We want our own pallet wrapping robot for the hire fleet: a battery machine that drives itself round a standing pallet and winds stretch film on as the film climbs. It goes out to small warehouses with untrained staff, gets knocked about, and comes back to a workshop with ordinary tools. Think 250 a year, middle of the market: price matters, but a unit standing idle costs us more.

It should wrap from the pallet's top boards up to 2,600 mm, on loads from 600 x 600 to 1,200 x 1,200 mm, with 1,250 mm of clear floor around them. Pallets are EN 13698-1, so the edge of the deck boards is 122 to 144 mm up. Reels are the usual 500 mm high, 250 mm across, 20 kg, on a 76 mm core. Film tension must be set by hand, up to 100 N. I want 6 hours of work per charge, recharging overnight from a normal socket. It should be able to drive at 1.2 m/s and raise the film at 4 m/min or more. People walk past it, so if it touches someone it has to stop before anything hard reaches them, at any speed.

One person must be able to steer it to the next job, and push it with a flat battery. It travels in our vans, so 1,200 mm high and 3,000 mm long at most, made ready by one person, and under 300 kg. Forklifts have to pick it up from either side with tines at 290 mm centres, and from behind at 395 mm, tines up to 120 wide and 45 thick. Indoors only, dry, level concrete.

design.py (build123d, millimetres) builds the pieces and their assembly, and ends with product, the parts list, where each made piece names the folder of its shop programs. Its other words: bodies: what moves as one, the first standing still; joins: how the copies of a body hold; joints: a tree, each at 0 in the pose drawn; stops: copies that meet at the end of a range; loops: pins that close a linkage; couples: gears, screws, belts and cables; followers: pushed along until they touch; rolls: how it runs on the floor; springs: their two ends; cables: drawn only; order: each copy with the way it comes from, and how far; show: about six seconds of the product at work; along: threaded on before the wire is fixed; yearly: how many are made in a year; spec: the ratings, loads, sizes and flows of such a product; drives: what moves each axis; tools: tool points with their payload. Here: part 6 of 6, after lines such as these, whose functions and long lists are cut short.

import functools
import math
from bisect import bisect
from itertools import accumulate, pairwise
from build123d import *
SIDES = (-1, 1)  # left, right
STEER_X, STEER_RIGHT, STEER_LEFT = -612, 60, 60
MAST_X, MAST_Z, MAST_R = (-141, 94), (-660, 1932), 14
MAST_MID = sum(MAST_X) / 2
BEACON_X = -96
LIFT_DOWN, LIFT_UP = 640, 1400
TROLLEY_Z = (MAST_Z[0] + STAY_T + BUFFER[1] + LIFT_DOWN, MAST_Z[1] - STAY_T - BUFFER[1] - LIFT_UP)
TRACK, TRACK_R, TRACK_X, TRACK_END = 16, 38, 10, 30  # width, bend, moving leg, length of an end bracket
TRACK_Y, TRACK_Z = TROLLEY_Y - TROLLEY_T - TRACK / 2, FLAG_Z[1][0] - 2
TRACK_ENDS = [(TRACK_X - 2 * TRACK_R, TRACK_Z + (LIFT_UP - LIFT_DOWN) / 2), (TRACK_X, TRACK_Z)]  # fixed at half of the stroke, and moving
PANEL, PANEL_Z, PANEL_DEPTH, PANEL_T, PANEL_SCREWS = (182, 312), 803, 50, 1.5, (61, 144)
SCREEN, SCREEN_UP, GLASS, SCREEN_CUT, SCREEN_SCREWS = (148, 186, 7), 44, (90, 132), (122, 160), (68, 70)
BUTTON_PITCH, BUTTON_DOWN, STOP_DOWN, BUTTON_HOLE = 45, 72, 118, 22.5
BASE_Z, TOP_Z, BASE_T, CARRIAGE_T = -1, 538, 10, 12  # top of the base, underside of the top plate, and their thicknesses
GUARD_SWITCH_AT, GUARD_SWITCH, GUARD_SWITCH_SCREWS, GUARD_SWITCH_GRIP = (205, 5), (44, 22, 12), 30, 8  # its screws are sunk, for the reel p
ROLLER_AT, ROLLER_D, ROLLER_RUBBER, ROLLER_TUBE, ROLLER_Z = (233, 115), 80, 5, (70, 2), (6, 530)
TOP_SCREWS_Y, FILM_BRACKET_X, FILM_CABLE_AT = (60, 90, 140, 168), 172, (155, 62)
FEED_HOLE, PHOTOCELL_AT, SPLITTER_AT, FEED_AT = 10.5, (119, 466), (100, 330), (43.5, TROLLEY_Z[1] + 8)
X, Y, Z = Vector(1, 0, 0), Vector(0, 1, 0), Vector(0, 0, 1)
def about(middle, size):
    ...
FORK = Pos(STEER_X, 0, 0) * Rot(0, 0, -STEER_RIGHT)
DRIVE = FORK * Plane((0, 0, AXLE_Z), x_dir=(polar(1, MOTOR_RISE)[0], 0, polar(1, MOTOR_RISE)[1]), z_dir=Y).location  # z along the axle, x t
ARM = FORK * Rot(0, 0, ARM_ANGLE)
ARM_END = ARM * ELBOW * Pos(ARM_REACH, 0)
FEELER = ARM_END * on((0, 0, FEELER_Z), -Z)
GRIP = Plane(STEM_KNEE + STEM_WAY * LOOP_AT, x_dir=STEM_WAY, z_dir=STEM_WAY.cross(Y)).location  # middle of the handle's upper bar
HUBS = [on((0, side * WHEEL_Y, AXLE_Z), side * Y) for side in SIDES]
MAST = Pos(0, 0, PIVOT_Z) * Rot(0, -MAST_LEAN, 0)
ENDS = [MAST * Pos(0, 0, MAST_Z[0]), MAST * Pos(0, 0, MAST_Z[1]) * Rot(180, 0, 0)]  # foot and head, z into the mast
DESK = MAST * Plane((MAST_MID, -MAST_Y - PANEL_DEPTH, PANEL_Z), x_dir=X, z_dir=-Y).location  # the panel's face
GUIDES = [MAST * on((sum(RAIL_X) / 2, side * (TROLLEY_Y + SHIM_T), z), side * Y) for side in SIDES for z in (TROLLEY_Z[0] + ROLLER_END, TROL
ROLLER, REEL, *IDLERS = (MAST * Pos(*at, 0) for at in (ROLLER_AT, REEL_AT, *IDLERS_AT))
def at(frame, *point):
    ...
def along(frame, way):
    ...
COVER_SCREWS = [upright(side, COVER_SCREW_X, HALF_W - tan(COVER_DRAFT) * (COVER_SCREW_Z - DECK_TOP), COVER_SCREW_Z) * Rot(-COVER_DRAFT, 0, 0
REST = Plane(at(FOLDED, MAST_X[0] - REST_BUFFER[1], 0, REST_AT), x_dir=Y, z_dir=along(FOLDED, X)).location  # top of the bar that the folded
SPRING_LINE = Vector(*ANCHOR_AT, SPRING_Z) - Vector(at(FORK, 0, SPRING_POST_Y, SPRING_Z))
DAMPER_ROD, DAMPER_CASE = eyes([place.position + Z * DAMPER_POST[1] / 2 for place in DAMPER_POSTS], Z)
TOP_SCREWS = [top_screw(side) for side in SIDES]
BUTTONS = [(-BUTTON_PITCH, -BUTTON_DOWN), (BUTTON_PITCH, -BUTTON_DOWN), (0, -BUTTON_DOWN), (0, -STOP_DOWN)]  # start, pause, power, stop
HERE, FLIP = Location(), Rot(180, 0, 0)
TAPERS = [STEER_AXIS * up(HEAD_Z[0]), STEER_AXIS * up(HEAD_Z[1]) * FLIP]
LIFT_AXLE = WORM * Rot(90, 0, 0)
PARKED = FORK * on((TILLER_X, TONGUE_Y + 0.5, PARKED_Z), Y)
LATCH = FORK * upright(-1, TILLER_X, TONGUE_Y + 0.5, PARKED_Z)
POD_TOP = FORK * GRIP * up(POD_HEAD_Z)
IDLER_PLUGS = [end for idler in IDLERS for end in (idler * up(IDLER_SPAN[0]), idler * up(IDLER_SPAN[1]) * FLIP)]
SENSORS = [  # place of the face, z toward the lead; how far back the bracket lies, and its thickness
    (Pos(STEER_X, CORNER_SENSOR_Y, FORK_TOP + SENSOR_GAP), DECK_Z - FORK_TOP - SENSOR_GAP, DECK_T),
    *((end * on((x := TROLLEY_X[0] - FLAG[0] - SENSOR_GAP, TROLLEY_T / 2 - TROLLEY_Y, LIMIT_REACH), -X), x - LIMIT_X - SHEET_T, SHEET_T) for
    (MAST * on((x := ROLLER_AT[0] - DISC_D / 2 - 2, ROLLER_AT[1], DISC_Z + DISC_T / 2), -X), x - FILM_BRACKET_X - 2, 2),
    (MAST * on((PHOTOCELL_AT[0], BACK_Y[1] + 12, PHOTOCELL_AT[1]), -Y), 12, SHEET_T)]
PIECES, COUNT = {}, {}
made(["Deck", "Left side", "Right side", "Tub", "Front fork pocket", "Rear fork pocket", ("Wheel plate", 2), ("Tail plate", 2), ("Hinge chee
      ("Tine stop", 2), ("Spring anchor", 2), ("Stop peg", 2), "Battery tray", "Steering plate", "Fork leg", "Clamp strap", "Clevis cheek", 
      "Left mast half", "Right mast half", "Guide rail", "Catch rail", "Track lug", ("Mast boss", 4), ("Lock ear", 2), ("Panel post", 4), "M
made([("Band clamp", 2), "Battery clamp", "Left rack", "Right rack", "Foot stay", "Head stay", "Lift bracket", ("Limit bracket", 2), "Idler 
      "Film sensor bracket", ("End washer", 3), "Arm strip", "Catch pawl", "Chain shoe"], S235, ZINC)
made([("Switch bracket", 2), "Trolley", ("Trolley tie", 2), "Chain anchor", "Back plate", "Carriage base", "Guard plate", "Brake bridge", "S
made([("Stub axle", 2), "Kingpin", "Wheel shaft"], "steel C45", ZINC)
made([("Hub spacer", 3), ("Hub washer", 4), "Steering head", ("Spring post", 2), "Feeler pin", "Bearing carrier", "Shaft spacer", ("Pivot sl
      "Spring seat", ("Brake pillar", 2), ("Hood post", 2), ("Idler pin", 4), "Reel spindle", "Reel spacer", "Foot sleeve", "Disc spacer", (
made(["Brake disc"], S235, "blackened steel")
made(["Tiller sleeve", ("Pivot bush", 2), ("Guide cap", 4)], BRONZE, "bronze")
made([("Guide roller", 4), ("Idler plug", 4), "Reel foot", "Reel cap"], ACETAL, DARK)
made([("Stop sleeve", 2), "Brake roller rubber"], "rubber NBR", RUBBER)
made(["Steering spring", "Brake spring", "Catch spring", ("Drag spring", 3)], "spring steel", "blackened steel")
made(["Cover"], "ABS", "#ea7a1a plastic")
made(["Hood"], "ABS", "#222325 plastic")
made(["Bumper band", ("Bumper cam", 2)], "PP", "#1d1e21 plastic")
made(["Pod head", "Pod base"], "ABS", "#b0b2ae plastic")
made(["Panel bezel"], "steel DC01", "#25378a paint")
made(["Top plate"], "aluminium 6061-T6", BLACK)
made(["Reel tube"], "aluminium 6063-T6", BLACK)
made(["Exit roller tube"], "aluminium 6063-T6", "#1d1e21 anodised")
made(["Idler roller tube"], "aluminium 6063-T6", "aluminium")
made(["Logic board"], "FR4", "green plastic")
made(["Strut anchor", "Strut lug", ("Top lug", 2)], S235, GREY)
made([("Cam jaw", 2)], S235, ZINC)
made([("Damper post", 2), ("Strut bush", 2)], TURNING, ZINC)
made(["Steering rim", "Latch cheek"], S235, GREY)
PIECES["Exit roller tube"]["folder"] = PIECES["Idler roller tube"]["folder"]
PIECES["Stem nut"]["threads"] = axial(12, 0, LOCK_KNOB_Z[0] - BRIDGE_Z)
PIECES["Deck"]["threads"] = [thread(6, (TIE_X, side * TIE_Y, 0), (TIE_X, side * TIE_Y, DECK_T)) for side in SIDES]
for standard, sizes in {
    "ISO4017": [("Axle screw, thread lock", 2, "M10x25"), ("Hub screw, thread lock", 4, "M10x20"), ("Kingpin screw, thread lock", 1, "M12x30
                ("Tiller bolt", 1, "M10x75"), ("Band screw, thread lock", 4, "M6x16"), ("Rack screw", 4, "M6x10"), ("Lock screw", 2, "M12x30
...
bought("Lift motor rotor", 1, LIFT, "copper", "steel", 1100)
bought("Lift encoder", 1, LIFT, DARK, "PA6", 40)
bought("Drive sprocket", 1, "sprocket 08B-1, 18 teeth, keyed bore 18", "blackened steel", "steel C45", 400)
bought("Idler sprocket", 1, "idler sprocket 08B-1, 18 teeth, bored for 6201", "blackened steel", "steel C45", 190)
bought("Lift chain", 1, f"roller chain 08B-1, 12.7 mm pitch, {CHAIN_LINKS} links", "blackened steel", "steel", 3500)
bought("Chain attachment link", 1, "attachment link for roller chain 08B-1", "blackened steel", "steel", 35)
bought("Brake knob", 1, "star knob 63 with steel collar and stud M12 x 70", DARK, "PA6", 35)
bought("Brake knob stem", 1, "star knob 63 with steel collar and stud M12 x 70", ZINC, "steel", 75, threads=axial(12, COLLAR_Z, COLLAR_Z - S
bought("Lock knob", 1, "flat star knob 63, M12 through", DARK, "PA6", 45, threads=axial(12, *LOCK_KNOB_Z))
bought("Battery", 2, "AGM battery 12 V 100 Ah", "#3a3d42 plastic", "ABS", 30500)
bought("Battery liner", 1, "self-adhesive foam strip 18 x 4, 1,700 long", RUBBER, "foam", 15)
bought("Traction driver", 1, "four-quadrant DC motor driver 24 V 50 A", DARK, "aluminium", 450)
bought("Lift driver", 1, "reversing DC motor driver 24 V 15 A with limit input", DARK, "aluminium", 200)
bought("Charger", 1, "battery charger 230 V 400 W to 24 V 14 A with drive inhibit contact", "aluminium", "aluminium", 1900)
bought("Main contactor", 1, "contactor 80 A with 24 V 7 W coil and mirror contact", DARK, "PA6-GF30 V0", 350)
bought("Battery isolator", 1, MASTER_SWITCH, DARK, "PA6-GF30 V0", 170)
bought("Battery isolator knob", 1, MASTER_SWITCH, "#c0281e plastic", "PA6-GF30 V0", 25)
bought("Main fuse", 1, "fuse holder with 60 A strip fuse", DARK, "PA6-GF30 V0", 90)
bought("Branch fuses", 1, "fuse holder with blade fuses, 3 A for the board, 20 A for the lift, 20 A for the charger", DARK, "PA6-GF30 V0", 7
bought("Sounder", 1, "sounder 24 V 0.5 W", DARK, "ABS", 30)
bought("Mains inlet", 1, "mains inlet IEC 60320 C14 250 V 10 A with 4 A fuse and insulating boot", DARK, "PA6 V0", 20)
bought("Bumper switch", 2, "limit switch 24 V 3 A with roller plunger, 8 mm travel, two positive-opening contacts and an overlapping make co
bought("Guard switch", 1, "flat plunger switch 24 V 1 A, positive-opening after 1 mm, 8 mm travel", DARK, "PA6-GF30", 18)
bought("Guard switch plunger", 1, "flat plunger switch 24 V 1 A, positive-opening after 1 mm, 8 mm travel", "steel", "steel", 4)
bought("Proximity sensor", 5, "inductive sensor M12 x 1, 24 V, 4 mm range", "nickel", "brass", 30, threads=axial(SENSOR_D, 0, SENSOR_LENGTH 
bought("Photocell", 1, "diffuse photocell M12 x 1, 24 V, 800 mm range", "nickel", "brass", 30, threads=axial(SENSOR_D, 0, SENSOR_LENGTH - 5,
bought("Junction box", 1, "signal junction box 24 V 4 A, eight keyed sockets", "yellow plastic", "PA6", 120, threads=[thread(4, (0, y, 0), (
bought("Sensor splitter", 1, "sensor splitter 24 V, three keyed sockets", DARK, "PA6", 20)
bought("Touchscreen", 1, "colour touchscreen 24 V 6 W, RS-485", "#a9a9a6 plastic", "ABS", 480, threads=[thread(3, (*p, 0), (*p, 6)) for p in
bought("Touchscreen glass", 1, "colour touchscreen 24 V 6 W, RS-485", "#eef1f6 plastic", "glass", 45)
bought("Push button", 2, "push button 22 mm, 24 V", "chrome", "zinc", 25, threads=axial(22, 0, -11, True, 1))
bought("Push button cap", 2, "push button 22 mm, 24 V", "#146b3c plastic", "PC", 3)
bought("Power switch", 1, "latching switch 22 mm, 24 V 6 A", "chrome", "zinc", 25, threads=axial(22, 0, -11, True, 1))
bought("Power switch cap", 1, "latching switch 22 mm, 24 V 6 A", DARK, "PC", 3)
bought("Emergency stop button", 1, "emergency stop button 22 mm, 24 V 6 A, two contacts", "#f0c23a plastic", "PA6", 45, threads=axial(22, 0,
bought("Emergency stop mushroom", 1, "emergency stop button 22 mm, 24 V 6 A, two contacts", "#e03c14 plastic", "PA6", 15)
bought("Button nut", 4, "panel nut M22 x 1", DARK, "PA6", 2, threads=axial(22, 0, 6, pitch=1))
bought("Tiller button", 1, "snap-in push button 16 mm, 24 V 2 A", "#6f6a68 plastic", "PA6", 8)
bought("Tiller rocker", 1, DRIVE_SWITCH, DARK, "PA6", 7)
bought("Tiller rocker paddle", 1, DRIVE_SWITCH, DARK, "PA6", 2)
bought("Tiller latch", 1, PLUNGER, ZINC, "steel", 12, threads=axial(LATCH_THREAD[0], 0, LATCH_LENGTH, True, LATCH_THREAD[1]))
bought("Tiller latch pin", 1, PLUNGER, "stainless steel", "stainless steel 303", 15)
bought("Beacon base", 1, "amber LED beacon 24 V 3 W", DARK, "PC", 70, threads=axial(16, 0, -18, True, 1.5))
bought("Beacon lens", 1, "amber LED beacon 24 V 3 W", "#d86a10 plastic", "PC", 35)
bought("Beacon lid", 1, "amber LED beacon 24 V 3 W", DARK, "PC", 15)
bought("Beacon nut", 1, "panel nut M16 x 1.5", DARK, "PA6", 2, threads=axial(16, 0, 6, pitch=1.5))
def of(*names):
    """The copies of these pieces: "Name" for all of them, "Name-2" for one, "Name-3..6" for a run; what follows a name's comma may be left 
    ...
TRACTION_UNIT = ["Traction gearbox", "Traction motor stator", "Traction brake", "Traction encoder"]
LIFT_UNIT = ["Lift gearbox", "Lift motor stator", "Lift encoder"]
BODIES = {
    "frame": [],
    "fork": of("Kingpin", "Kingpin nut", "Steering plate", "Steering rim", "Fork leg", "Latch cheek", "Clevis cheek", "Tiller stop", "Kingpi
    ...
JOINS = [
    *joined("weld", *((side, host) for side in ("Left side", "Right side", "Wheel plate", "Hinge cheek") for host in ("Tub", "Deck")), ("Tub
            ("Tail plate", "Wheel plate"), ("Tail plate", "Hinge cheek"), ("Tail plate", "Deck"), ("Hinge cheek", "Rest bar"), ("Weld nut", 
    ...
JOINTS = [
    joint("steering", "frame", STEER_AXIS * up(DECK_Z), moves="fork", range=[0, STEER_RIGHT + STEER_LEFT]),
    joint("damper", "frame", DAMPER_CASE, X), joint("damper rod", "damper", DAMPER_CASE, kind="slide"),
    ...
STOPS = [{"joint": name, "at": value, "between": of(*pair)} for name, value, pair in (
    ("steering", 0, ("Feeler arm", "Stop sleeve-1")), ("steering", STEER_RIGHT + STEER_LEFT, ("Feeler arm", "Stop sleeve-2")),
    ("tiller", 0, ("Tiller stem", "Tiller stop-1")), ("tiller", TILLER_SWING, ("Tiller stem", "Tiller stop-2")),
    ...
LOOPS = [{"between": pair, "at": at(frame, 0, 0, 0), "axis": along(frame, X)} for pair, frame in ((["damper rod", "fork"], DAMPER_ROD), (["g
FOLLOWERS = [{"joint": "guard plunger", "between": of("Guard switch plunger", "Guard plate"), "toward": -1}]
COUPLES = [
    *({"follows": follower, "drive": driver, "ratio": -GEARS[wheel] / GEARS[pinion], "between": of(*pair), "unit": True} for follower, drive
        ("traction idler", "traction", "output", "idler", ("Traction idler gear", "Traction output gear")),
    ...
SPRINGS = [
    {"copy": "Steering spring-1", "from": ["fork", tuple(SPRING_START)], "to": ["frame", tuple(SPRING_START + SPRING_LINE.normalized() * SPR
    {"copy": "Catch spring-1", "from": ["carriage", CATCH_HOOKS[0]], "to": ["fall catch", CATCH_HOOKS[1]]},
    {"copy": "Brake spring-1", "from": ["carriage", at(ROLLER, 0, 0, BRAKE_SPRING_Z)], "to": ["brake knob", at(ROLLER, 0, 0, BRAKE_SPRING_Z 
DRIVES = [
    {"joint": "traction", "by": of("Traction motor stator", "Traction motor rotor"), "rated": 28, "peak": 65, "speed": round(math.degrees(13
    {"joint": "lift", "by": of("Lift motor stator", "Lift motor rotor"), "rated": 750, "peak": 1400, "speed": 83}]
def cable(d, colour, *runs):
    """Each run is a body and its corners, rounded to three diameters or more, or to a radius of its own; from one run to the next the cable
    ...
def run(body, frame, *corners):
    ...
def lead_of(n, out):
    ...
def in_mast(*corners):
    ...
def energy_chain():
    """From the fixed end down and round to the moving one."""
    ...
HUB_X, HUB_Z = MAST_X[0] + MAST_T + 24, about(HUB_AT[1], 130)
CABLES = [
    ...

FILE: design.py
    cable(4, "black", ("mast", [*in_mast((-132, -52, HUB_Z[0]), (-132, -52, 700), (-122, -40, 660), (-122, -4, 580), (-132, -4, 520), (-132, -4, -440), (-110, -43, -510)), *lead_of(1, 30)[::-1]])),
    cable(4, "black", ("mast", [*in_mast((-132, -28, HUB_Z[1]), (-132, -28, 1640), (-132, 43, 1782)), *lead_of(2, 30)[::-1]])),
    cable(4, "black", run("mast", MAST, (-132, -34, HUB_Z[1]), (-132, -34, 1800), (BEACON_X, 0, 1860), (BEACON_X, 0, MAST_Z[1] + 4))),
    cable(5, "grey", ("mast", [*in_mast((HUB_X, -48, 845), (-72, -48, 845)), at(DESK, -72 - MAST_MID, 845 - PANEL_Z, -18)])),
    cable(5, "black", ("mast", [*in_mast((HUB_X, -48, 765), (-85, -48, 765), (MAST_MID, -56, PANEL_Z - STOP_DOWN)), at(DESK, 0, -STOP_DOWN, -42)])),
    *(cable(2, "red", run("mast", DESK, (x, -STOP_DOWN + 10, -17), (x, -BUTTON_DOWN - 8.5, -17))) for x in about(0, 6)),
    *(cable(2, "grey", run("mast", DESK, (x, y + 8.5, -15), (x, SCREEN_UP - SCREEN_CUT[1] / 2 + 1, -15))) for middle, y in BUTTONS[:2] for x in about(middle, 6)),
    cable(12, "black", *energy_chain()),
    cable(5, "black", run("mast", MAST, (HUB_X, -32, 790), (-92, -32, 790), (-92, TRACK_Y, 790), (TRACK_ENDS[0][0], TRACK_Y, 750), (TRACK_ENDS[0][0], TRACK_Y, TRACK_ENDS[0][1] + 5)), *energy_chain(),
          run("carriage", MAST, (TRACK_X, TRACK_Y, TRACK_Z + 5), (TRACK_X, TRACK_Y, TRACK_Z + TRACK_END + 6), (TRACK_X, 15, TRACK_Z + 60), (TRACK_X, 15, FEED_AT[1]), (42, *FEED_AT), (124, *FEED_AT),
              (118, 50, 450), (112, 74, 400), (112, 80, 205), (168, 100, 212), (168, 100, 252), (112, 100, 282), (112, SPLITTER_AT[0], SPLITTER_AT[1] - 22))),
    cable(3, "black", run("carriage", MAST, (GUARD_SWITCH_AT[0] - GUARD_SWITCH[0] / 2, GUARD_SWITCH_AT[1], BASE_Z + 2), (150, GUARD_SWITCH_AT[1], BASE_Z + 2), (107, 92, BASE_Z + 2), (107, 92, SPLITTER_AT[1] - 22))),
    cable(3, "black", ("carriage", [*lead_of(3, 16), *in_mast((120, FILM_CABLE_AT[1], 568), (*FILM_CABLE_AT, 568), (*FILM_CABLE_AT, TOP_Z - 8), (112, 96, 440), (112, 96, SPLITTER_AT[1] + 22))])),
    cable(3, "black", ("carriage", [*lead_of(4, 16), *in_mast((112, 106, 390), (112, 106, SPLITTER_AT[1] + 22))]))]


# ---------------------------------------------------------------- order of assembly
def put(names, way=None, travel=0, frame=HERE):
    """names: copies or "@group"; way: where they come from, in the axes of frame."""
    names = [names] if isinstance(names, str) else names
    step = {"put": [copy for name in names for copy in ([name] if name[0] == "@" else of(name))]}
    return {**step, "from": along(frame, way), "travel": travel} if way else step


def each(name, frames, travel, way=Z, first=1):
    """One step a copy, each along its own axis."""
    return [put(f"{name}-{n}", way, travel, frame) for n, frame in enumerate(frames, first)]


def pair(name, travel, way=Y, count=1):
    """The left copies from the left, the right ones from the right."""
    return [put(f"{name}-{k * count + 1}..{(k + 1) * count}", way * side, travel) for k, side in enumerate(SIDES)]


def bearing(name, n):
    return [f"{name} bearing inner ring-{n}", f"{name} bearing outer ring-{n}"]


def group(name, *steps):
    return {"group": name, "steps": list(steps)}


def by_path(names, frame, *moves):
    return {**put(names), "path": [along(frame, move) for move in moves]}


def wheel_group(name, n, hub, *wheel):
    return group(name, put(wheel), put(bearing("Hub", 2 * n - 1), -Z, 40, hub), put(f"Hub spacer-{n}", Z, 60, hub), put(bearing("Hub", 2 * n), Z, 40, hub))


def sensor_steps(name, n, way=Z):
    """A sensor goes through its bracket between two nuts."""
    place, (near, far) = SENSORS[n - 1][0], (2 * n - 1, 2 * n)[::1 if way == Z else -1]
    return [group(f"sensor {n}", put(name), put(f"Sensor nut-{far}", way, 60, place)), put(f"@sensor {n}", way, 60, place), put(f"Sensor nut-{near}", -way, 30, place)]


def stay_steps(n):
    end = ENDS[n - 1]
    return [put(f"Lift buffer-{n}", Z, 50, end), put(f"Limit bracket-{n}", Z, 50, end), put(f"Limit screw-{2 * n - 1}..{2 * n}", Z, 30, end)]


def stay_screws(n):
    return [put(f"Front stay screw-{2 * n - 1}..{2 * n}", -X, 30, MAST), *(put(f"Stay shim-{2 * n - 1 + k}", -side * Y, 30, ENDS[n - 1]) for k, side in enumerate(SIDES)),
            put(f"Rear stay screw-{4 * n - 3}..{4 * n - 2}", X, 30, MAST)]


CHASSIS_ORDER = [
    put("Tub"), put("Left side", -Y, 60), put("Right side", Y, 60), put("Wheel plate", X, 260), put("Spring anchor", -X, 100), put("Deck", Z, 40), put("Tine stop", -X, 420), put(["Front fork pocket", "Rear fork pocket"], Z, 70),
    put("Battery tray", Z, 40), put("Hinge cheek", X, 320), put("Tail plate", X, 40), put("Weld nut", -X, 20), put("Strut anchor", Z, 300), put("Rest bar", Z, 260, REST),
    put("Cover lug", Z, 80), *pair("Top lug", 40), *each("Cover pad", TOP_SCREWS, 20), *pair("Band pad", 40, -Y),
    put("Stop peg", -Z, 280), put("Stop sleeve", -Z, 280), put("Rest buffer", Z, 260, REST), *pair("Pivot bush", 30, -Y), put(["Bumper grommet", "Mains grommet", "Feed grommet"], Z, 80),
    by_path("Harness grommet", HERE, -Z * 60, -X * 500),
    *pair("Stub axle", 70), *pair("Axle washer", 20, -Y), *pair("Axle screw", 40, -Y),
    *(wheel_group(name, n, hub, f"Rear tyre-{n}", f"Rear wheel centre-{n}") for n, (name, hub) in enumerate(zip(("left wheel", "right wheel"), HUBS), 1)),
    put("@left wheel", -Y, 70), put("@right wheel", Y, 70), *pair("Hub washer", 20), *pair("Hub screw", 40),
    group("steering head", put("Steering head"), *each("Steering bearing cup", TAPERS, 30, -Z)), put("@steering head", -Z, 300), put("Head screw", -Z, 280), put("Grease nipple", -X, 120),
    put("Spring post-2", -X, 40), by_path("Post washer-2", HERE, -Z * 20, -X * 700), by_path("Post screw-2", HERE, -Z * 20, -X * 700), *sensor_steps("Proximity sensor-1", 1, -Z),
    put("Mains inlet", Y, 40), put("Inlet screw", Y, 20), put("Earth stud", Y, 30), by_path("Earth nut", HERE, -Y * 50, Z * 65, -X * 700),
    put(["Battery isolator", "Battery isolator knob"], Y, 60), put("Isolator screw", Y, 20),  # with its two leads already on the studs
    *(by_path(f"Cable clip-{n}", HERE, -side * Y * 20, -X * 500) for n, side in enumerate(SIDES, 1)), put("Side screw-4", -Y, 20), put("Side screw-8", Y, 20)]
FORK_ORDER = [
    group("cartridge", put("Bearing carrier"), put(bearing("Drive", 1), -Z, 30, DRIVE), put("Shaft spacer", Z, 60, DRIVE), put(bearing("Drive", 2), Z, 30, DRIVE), put("Wheel shaft", -Z, 130, DRIVE),
          put("Long key", Y, 60, DRIVE)),
    group("parked sensor", put("Proximity sensor-5"), put("Sensor nut-11", -Z, 20, PARKED)),
    group("feeler arm", put("Feeler arm"), put("Feeler block", X, 50, ARM_END), put("Arm strip", -X, 120, ARM)),
    group("fork", put("Steering plate"), put(["Fork leg", "Clamp strap"], -Z, 40), put("Latch cheek", -Y, 30, FORK), put("Clevis cheek", Y, 30, FORK), put("Tiller stop", Y, 90, FORK),
          put("Steering rim", -Y, 80, FORK), put("Kingpin", Z, 30),
          put("Kingpin washer", -Z, 200), put("Kingpin screw", -Z, 220), put("Steering seal", Z, 100), put("Steering bearing cone-1", Z, 100), put("Spring post-1", Z, 100), put("Post washer-1", -Z, 200), put("Post screw-1", -Z, 200),
          put("Cable clip-3..4", -Z, 200), put("Clip screw", Z, 100), put("@feeler arm", Z, 120), put("Arm screw", Z, 100),
          put("@cartridge", -Z, 240, DRIVE), put([*TRACTION_UNIT, "Traction output gear", "Traction idler gear", "Traction layshaft", "Traction motor rotor"], Z, 280, DRIVE), put("Carrier screw", -Z, 200, DRIVE),
          put("End washer-2", Z, 60, DRIVE), put("End screw-2", Z, 80, DRIVE), put(["Drive tyre", "Drive wheel centre"], -Z, 200, DRIVE), put("End washer-1", -Z, 130, DRIVE), put("End screw-1", -Z, 150, DRIVE),
          put("Lead clamp", -Z, 180), put("Clamp screw", X, 40, FORK), put("@parked sensor", Z, 60, PARKED)),
    put("@fork", -Z, 330), put("Steering bearing cone-2", Z, 30), put("Kingpin nut", Z, 20), put("Dust cap", Z, 30),
    by_path("Steering spring", HERE, Z.cross(SPRING_LINE).normalized() * 50, -SPRING_LINE.normalized() * 0.1, Y * 120),
    group("damper", put(["Steering damper", "Steering damper rod"]), put("Damper post", Z, 40)), by_path("@damper", DAMPER_CASE, Y * -30, Z * 640),
    put("Post washer-3", -Z, 230), put("Post screw-3", -Z, 230), *(by_path(name, HERE, -Z * 60, -X * 195, -Z * 170) for name in ("Post washer-4", "Post screw-4")),
    wheel_group("feeler wheel", 3, FEELER, "Feeler tyre", "Feeler wheel centre"),
    group("feeler", put("Feeler pin"), put("@feeler wheel", Z, 70, FEELER), put("Hub washer-3", Z, 20, FEELER), put("Hub screw-3", Z, 40, FEELER)), put("@feeler", -Z, 120),
    group("feeler clamp", put("Feeler clamp screw"), put("Feeler lock nut", -X, 30, ARM_END)), put("@feeler clamp", X, 30, ARM_END)]
ELECTRICS_ORDER = [
    *pair("Switch bracket", 30, -Y), put("Side screw-1..3", -Y, 20), put("Side screw-5..7", Y, 20),
    group("bumper", put("Bumper band"), *pair("Bumper cam", 30, -Y)), put("@bumper", -X, 450), *pair("Band clamp", 20, -Y), *pair("Band screw", 30, -Y, 2),
    put("Cam jaw", -X, 40), put("Bumper switch", -X, 40), put("Switch screw", -X, 40), put("Switch washer", X, 20), put("Switch nut", X, 20),
    group("left rack", put("Left rack"), put("Board standoff", Y, 20)), put("@left rack", Z, 100), put("Right rack", Z, 100), *pair("Window grommet", 30), put("Rack screw", Z, 280),
    put(["Traction driver", "Lift driver", "Sounder", "Logic board"], -Y, 60), put(["Unit screw-1..8", "Board screw"], -Y, 60),
    put(["Charger", "Main contactor", "Main fuse", "Branch fuses"], Y, 70), put("Unit screw-9..18", Y, 70),
    put("Battery liner", Z, 260), put("Battery-1", Z, 260), put("Battery-2", Z, 260), put("Tie rod", Z, 320), put("Battery clamp", Z, 40), put("Tie nut", Z, 30)]
MAST_ORDER = [
    *(group(f"{half.lower()} half", put(f"{half} mast half"), put(inside, -side * Y, 100), put([f"Mast boss-{2 * n - 1}..{2 * n}", f"Lock ear-{n}", *["Panel post"] * (side < 0)], side * Y, 40))
      for n, (half, side, inside) in enumerate(zip(("Left", "Right"), SIDES, (["Guide rail", "Strut lug"], ["Catch rail", "Track lug"])), 1)),
    group("lift drive", put([*LIFT_UNIT, "Lift worm wheel", "Lift motor rotor"]), put("Lift bracket", -Y, 70), put("Gearbox screw", -Y, 70), put("Short key", Y, 60, LIFT_AXLE), put("Drive sprocket", -Y, 50),
          put("End washer-3", -Y, 20), put("End screw-3", -Y, 40)),
    group("mast foot", put("Foot stay"), *stay_steps(1), put("@lift drive", Z, 200, MAST), put("Bracket screw", -Z, 30, MAST), *sensor_steps("Proximity sensor-2", 2)),
    group("idler wheel", put("Idler sprocket"), put(bearing("Lift", 5), Y, 20)),
    group("idler", put("Idler yoke"), put("@idler wheel", -Z, 90, MAST), put("Idler spacer", -Z, 70, MAST), put("Idler bolt", -Y, 120), put("Idler nut", Y, 30)),
    group("mast head", put("Head stay"), *stay_steps(2), put("Mast cap", Z, 20, MAST), put("Cap screw", Z, 30, MAST),
          put(["Beacon base", "Beacon lens", "Beacon lid"], Z, 40, MAST), put("Beacon nut", -Z, 40, MAST),
          put("Tension screw", Z, 70, MAST), put("Tension nut", -Z, 60, MAST), put("@idler", -Z, 60, MAST), *sensor_steps("Proximity sensor-3", 3)),
    *(group(f"guide {n}", put(f"Guide roller-{n}"), put(bearing("Lift", n), Z, 20, guide), put(f"Guide pin-{n}", -Z, 30, guide), put(f"Guide cap-{n}", Z, 20, guide)) for n, guide in enumerate(GUIDES, 1)),
    group("pawl", put("Catch pawl"), put("Catch spring pin", -X, 20, MAST)), group("shoe", put("Chain shoe"), put("Chain attachment link", -X, 20, MAST), put("Link screw", -X, 20, MAST)),
    group("trolley", put("Trolley"), put(["Trolley tie", "Chain anchor"], -X, 80, MAST), *each("Guide shim", GUIDES, 20), *(put(f"@guide {n}", Z, 30, guide) for n, guide in enumerate(GUIDES, 1)),
          *pair("Guide screw", 40, count=2), put("@pawl", -X, 50, MAST), put("Catch bush-1", -X, 40, MAST), put("Catch screw-1", -X, 50, MAST), put("Catch spring", -Y, 40),
          put("Energy chain end-2", -X, 50, MAST), put("Track screw-3..4", -Y, 30)),
    group("panel", put("Panel bezel"), put(["Touchscreen", "Touchscreen glass"], -Y, 40), put("Screen screw", Y, 40), *(put([f"Push button-{n}", f"Push button cap-{n}"], -Y, 40) for n in (1, 2)),
          put(["Power switch", "Power switch cap"], -Y, 40), put(["Emergency stop button", "Emergency stop mushroom"], -Y, 60), put("Button nut", Y, 60)),
    group("mast", put("@left half"), put("@right half", Y, 100), by_path("Junction box", MAST, X * 50, -Y * 120), put("Junction screw", -X, 20, MAST), put("Mast grommet", -X, 20, MAST),
          put("Energy chain end-1", -Y, 180), put("Track screw-1..2", -Y, 180),
          by_path(["Gas spring", "Gas spring rod"], MAST, Y * 30, X * 260), by_path("Strut bush-2", MAST, Y * 30, X * 260), by_path("Strut screw-2", MAST, Y * 30, X * 260),
          put("@mast foot", -Z, 320, MAST), *stay_screws(1), put("@trolley", Z, MAST_Z[1] - TROLLEY_Z[0] + 20, MAST), put("@mast head", Z, 220, MAST), *stay_screws(2),
          by_path("@shoe", MAST, Z * 240, X * 120), put("Catch bush-2", X, 90, MAST), put("Catch screw-2", X, 100, MAST),
          {**put("Lift chain"), "in_place": "threaded"},  # laid round both sprockets and joined through the open slot
          put("@panel", -Y, 60), put("Panel screw", -Y, 20)),  # this comes off to reach the junction box's plugs
    put("@mast", X, 300), put("Pivot shim", Z, 60, MAST), *pair("Pivot sleeve", 30), *pair("Large washer", 20), *pair("Pivot screw", 50), put("Lock screw", X, 50),
    by_path("Strut bush-1", MAST, Y * 55, X * 160), by_path("Strut screw-1", MAST, Y * 55, X * 160),
    put("Slot cover", Z, MAST_Z[1] - MAST_Z[0] + 20, MAST), put(["Rear stay screw-3..4", "Rear stay screw-7..8"], X, 30, MAST)]  # with the mast laid over, it slides in and out through the head, which stays on
CARRIAGE_ORDER = [
    group("brake roller", put("Brake roller tube"), put("Lower roller end", -Z, 20, MAST), put("Upper roller end", Z, 20, MAST), put("Brake roller rubber", -Z, 560, MAST)),
    *(group(f"idler end {n}", put(f"Idler plug-{n}"), put(bearing("Idler", n), -Z, 20, end), put(f"Idler pin-{n}", -Z, 20, end)) for n, end in enumerate(IDLER_PLUGS, 1)),
    *(group(f"{name.lower()} roller", put(f"{name} roller tube"), put(f"@idler end {n}", -Z, 40, MAST), put(f"@idler end {n + 1}", Z, 40, MAST)) for name, n in (("Idler", 1), ("Exit", 3))),
    group("guard", put("Guard plate"), put("Guard post", -Z, 30, MAST)),
    group("reel foot", put("Reel foot"), put(bearing("Reel", 1), -Z, 30, MAST), put("Drag spring", -Z, 40, MAST), put("Drag pad", -Z, 20, MAST)), group("reel cap", put("Reel cap"), put(bearing("Reel", 2), Z, 40, MAST)),
    group("reel post", put("@reel foot"), put("Reel tube", Z, 40, MAST), put("Reel spindle", Z, 400, MAST), put("@reel cap", Z, 80, MAST), put("Hub washer-4", Z, 30, MAST), put("Hub screw-4", Z, 50, MAST)),
    group("top plate", put("Top plate"), put(["Brake pillar", "Hood post", "Film sensor bracket"], Z, 90, MAST), put("Pillar screw-1..4", -Z, 30, MAST),
          put("Film bracket screw", Z, 40, MAST), *sensor_steps("Proximity sensor-4", 4, -Z)),
    group("pressure plate", put("Pressure plate"), put("Brake lining", -Z, 20, MAST)), group("bridge", put("Brake bridge"), put("Stem nut", Z, 20, MAST)),
    group("brake knob", put(["Brake knob", "Brake knob stem"]), put("Lock knob", -Z, 90, MAST)),
    group("carriage", put("Carriage base"), put("Back plate", Z, 30, MAST), put(["Sensor splitter", "Carriage grommet"], X, 40, MAST), put("Splitter screw", X, 40, MAST), *sensor_steps("Photocell", 5),
          put(bearing("Roller", 1), Z, 30, MAST), put("@brake roller", Z, 30, MAST), put("@idler roller", Z, 30, MAST), put("@exit roller", Z, 30, MAST), put("Pillar screw-7..8", -Z, 30, MAST), put("@top plate", Z, 50, MAST),
          put("Top plate screw", -X, 30, MAST), put("Pillar screw-5..6", Z, 100, MAST), put(bearing("Roller", 2), Z, 100, MAST), put("Disc spacer", Z, 90, MAST),
          put("Brake disc", Z, 90, MAST), put("@pressure plate", Z, 70, MAST), put("Brake spring", Z, 70, MAST),
          put("Spring seat", Z, 50, MAST), put("@bridge", Z, 40, MAST), put("Bridge screw", Z, 40, MAST), put("Hood", Z, 110, MAST), put("Small washer-3..4", Z, 20, MAST), put("Cover screw-3..4", Z, 30, MAST), put("@brake knob", Z, 60, MAST),
          put("Reel spacer", Z, 20, MAST), put("@reel post", Z, 30, MAST), put("Spindle screw", -Z, 40, MAST),
          put(["Guard switch", "Guard switch plunger"], Z, 40, MAST), put("Guard switch screw", Z, 40, MAST), put("@guard", -Z, 30, MAST), put("Guard washer", Z, 20, MAST), put("Guard screw", Z, 30, MAST)),
    put("@carriage", X, 60, MAST), put("Carriage washer", X, 240, MAST), put("Carriage screw", X, 240, MAST)]
ORDER = [
    *CHASSIS_ORDER, *FORK_ORDER, *ELECTRICS_ORDER, *MAST_ORDER, *CARRIAGE_ORDER,
    by_path("Cover", HERE, Z * 230, -X * 125, Z * 110, -X * 500), *each("Small washer", COVER_SCREWS, 20), *each("Cover screw", COVER_SCREWS, 30),  # in service it comes off with the tiller lowered
    *each("Small washer", TOP_SCREWS, 20, first=5), *each("Cover screw", TOP_SCREWS, 30, first=5),
    group("pod", put("Pod head"), put(["Tiller rocker", "Tiller rocker paddle"], Z, 40, POD_TOP), put("Tiller button", Z, 40, POD_TOP)),
    group("tiller", put("Tiller stem"), *each("Handle", (FORK * FLIP, FORK), 30, Y), put("Foot sleeve", Y, 60, FORK), put("Tiller foot", -X, 50, FORK), put("Foot bolt", -Y, 80, FORK), put("Foot nut", Y, 30, FORK), put("Tiller sleeve", Y, 60, FORK),
          put("Tiller grommet", X, 20, FORK), put("Rivet nut", -Z, 20, FORK * GRIP), put("@pod", X, 100, FORK * GRIP), put("Pod base", -Z, 40, FORK * GRIP),
          put("Pod screw", -Z, 40, FORK * GRIP), put("Shell screw", -Z, 60, FORK * GRIP)),
    by_path("@tiller", FORK, -X * 10, Z * 120), put("Tiller bolt", Y, 90, FORK), put("Tiller nut", -Y, 30, FORK),
    group("latch", put(["Tiller latch", "Tiller latch pin"]), put("Latch nut", -Z, 30, LATCH)), put("@latch", Z, 30, LATCH)]

product = {
    "name": "Self-propelled pallet wrapping robot", "yearly": 250, "pieces": PIECES, "bodies": BODIES, "joins": JOINS, "joints": JOINTS, "stops": STOPS, "loops": LOOPS, "couples": COUPLES, "followers": FOLLOWERS, "springs": SPRINGS,
    "drives": DRIVES, "cables": CABLES, "order": ORDER,
    "rolls": {"along": [-1, 0, 0], "wheels": [["traction", "Drive tyre-1"], ["left wheel", "Rear tyre-1"], ["right wheel", "Rear tyre-2"]], "driven_by": "traction"},
    "tools": [{"on": "Reel foot-1", "at": at(REEL, 0, 0, ROLLER_Z[0]), "payload_kg": 20}],  # a full reel of film
    "show": [{"move": {"steering": STEER_RIGHT, "lift": -LIFT_DOWN}, "seconds": 1.2}, {"light": True, "seconds": 0.3},
             {"move": {"traction": 360, "lift": 300, "brake roller": 900, "idler roller": -2050, "exit roller": -2050, "reel post": -300, "feeler wheel": 240}, "seconds": 1.8, "steady": True},
             {"move": {"traction": 720, "lift": LIFT_UP, "brake roller": 1800, "idler roller": -4100, "exit roller": -4100, "reel post": -600, "feeler wheel": 480}, "seconds": 1.8, "steady": True},
             {"move": {"steering": 0, "lift": 0}, "seconds": 1.2}],
    "spec": {"grams": 250000, "volts": 24, "watts": 300, "run_hours": 6}}
